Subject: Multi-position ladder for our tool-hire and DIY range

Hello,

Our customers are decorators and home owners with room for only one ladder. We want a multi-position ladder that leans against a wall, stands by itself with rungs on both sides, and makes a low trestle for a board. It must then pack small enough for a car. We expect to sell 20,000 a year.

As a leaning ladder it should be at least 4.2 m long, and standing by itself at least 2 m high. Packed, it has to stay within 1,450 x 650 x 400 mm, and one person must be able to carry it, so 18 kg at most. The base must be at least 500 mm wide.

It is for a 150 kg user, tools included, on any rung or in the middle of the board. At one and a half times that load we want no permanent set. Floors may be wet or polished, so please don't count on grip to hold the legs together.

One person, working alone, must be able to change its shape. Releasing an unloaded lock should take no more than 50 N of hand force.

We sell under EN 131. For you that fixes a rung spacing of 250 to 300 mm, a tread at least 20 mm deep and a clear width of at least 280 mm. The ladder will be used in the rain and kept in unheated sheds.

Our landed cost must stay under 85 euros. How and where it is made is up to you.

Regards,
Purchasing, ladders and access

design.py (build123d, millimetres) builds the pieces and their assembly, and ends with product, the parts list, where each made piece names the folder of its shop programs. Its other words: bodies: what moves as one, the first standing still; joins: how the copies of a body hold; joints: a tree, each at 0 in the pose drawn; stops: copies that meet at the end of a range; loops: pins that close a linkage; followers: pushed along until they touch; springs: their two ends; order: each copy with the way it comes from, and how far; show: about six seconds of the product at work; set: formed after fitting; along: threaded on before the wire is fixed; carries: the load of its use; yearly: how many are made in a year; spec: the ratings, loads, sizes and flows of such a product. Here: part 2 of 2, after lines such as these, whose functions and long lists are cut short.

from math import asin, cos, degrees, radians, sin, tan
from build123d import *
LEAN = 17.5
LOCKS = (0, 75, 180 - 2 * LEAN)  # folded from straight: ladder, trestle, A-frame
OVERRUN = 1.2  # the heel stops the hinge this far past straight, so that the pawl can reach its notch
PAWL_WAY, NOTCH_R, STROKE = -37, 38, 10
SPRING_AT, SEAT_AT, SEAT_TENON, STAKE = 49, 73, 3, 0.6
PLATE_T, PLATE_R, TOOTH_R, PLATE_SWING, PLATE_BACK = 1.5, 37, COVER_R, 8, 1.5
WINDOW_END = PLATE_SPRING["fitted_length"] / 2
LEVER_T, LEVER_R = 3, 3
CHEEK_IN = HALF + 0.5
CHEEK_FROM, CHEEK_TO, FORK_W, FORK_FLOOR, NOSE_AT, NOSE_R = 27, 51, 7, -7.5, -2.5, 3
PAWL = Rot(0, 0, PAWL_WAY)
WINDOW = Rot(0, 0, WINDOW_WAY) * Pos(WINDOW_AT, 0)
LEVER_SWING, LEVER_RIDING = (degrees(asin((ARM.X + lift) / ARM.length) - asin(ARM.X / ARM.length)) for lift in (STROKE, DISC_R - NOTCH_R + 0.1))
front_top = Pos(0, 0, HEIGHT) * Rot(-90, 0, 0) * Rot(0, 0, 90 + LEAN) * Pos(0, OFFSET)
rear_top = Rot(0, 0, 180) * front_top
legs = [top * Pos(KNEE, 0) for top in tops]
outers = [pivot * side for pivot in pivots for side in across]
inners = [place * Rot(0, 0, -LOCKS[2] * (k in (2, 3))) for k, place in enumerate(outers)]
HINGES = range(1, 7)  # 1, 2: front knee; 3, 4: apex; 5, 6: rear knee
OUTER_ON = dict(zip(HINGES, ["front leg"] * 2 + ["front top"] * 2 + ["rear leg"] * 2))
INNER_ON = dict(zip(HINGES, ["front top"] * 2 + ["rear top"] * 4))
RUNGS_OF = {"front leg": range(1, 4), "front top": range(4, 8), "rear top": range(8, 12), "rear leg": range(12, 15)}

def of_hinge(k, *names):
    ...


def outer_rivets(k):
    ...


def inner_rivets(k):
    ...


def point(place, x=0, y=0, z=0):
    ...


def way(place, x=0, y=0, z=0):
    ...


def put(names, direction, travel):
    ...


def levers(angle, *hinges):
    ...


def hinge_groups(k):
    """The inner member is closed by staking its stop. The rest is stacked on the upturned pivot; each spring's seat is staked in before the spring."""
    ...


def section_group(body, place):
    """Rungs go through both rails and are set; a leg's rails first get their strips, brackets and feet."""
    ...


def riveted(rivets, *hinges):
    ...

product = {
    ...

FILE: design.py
    "stops": [{"joint": "front knee", "at": -OVERRUN, "between": of_hinge(1, "Outer shell", "Inner shell")},
              {"joint": "apex", "at": LOCKS[2] + OVERRUN, "between": of_hinge(3, "Outer shell", "Inner shell")},
              {"joint": "rear knee", "at": -OVERRUN, "between": of_hinge(5, "Outer shell", "Inner shell")},
              *[{"joint": f"pawl {k}", "at": at, "between": of_hinge(k, "Pawl", stop)} for k in HINGES for at, stop in ((0, "Outer shell"), (STROKE, "Spring seat"))],
              *[{"joint": f"lever {k}", "at": LEVER_SWING, "between": of_hinge(k, "Pawl", "Spring seat")} for k in HINGES],  # through the fork
              *[{"joint": f"plate {k}", "at": PLATE_SWING, "between": of_hinge(k, "Control plate", "Plate stop")} for k in HINGES]],
    # Between notches a pawl rides on the disc's rim and the plate's teeth, and holds its lever up by the fork
    "loops": [{"between": [f"pawl {k}", f"lever {k}"], "type": "slot", "at": point(place * PAWL, NOTCH_R - NOSE_R, NOSE_AT, CHEEK_IN + LEVER_T / 2),
               "axis": way(place, z=1), "along": way(place * PAWL, y=1)} for k, place in zip(HINGES, outers)],
    "followers": [{"joint": f"plate {k}", "between": of_hinge(k, "Control plate", "Pawl"), "toward": 1} for k in HINGES],
    "springs": [*[{"copy": f"Pawl spring-{k}", "from": [f"pawl {k}", point(place * PAWL, SPRING_AT)], "to": [OUTER_ON[k], point(place * PAWL, SEAT_AT)]}
                  for k, place in zip(HINGES, outers)],
                *[{"copy": f"Plate spring-{k}", "from": [INNER_ON[k], point(place * WINDOW, y=-WINDOW_END)], "to": [f"plate {k}", point(place * WINDOW, y=WINDOW_END)]}
                  for k, place in zip(HINGES, inners)]],
    "order": [*[group for k in HINGES for group in hinge_groups(k)],
              *[group for body, place in zip(RUNGS_OF, (legs[0], front_top, rear_top, legs[1])) for group in section_group(body, place)],
              {"put": ["@front leg"]},
              *[put([f"@hinge {k}"], way(front_top, x=-1), 120) for k in (1, 2)], *riveted(outer_rivets, 1, 2),
              put(["@front top"], way(front_top, x=-1), 80), *riveted(inner_rivets, 1, 2),
              *[put([f"@hinge {k}"], way(front_top, x=-1), 120) for k in (3, 4)], *riveted(outer_rivets, 3, 4),
              put(["@rear top"], way(rear_top, x=1), 80), *riveted(inner_rivets, 3, 4),
              *[put([f"@hinge {k}"], way(rear_top, x=1), 80) for k in (5, 6)], *riveted(inner_rivets, 5, 6),
              put(["@rear leg"], way(rear_top, x=1), 80), *riveted(outer_rivets, 5, 6)],
    "show": [{"move": levers(LEVER_SWING, 3, 4), "seconds": 0.4},
             {"move": {"apex": LOCKS[2] - 2 * PLATE_SWING}, "seconds": 1.4},
             {"move": levers(LEVER_RIDING, 3, 4), "seconds": 0.2},
             {"move": {"apex": LOCKS[2]}, "seconds": 0.4},  # the pawls push the teeth off the notches
             {"move": levers(0, 3, 4), "seconds": 0.4},  # and drop in: locked straight
             {"move": levers(LEVER_SWING, *HINGES), "seconds": 0.4},
             {"move": {"apex": 0, "rear knee": 180}, "seconds": 1.5},
             {"move": {"apex": -2 * LEAN, "front knee": 180}, "seconds": 1.5}],
    "carries": [{"on": ["Rung-5"], "newtons": 1470}],
    "spec": {"size": [1520, 570, 2340], "grams": 16400, "use": "outdoor",
             "work": [{"drive": "lever 1", "by": "finger", "out": "pawl 1", "travel": STROKE}]},
}
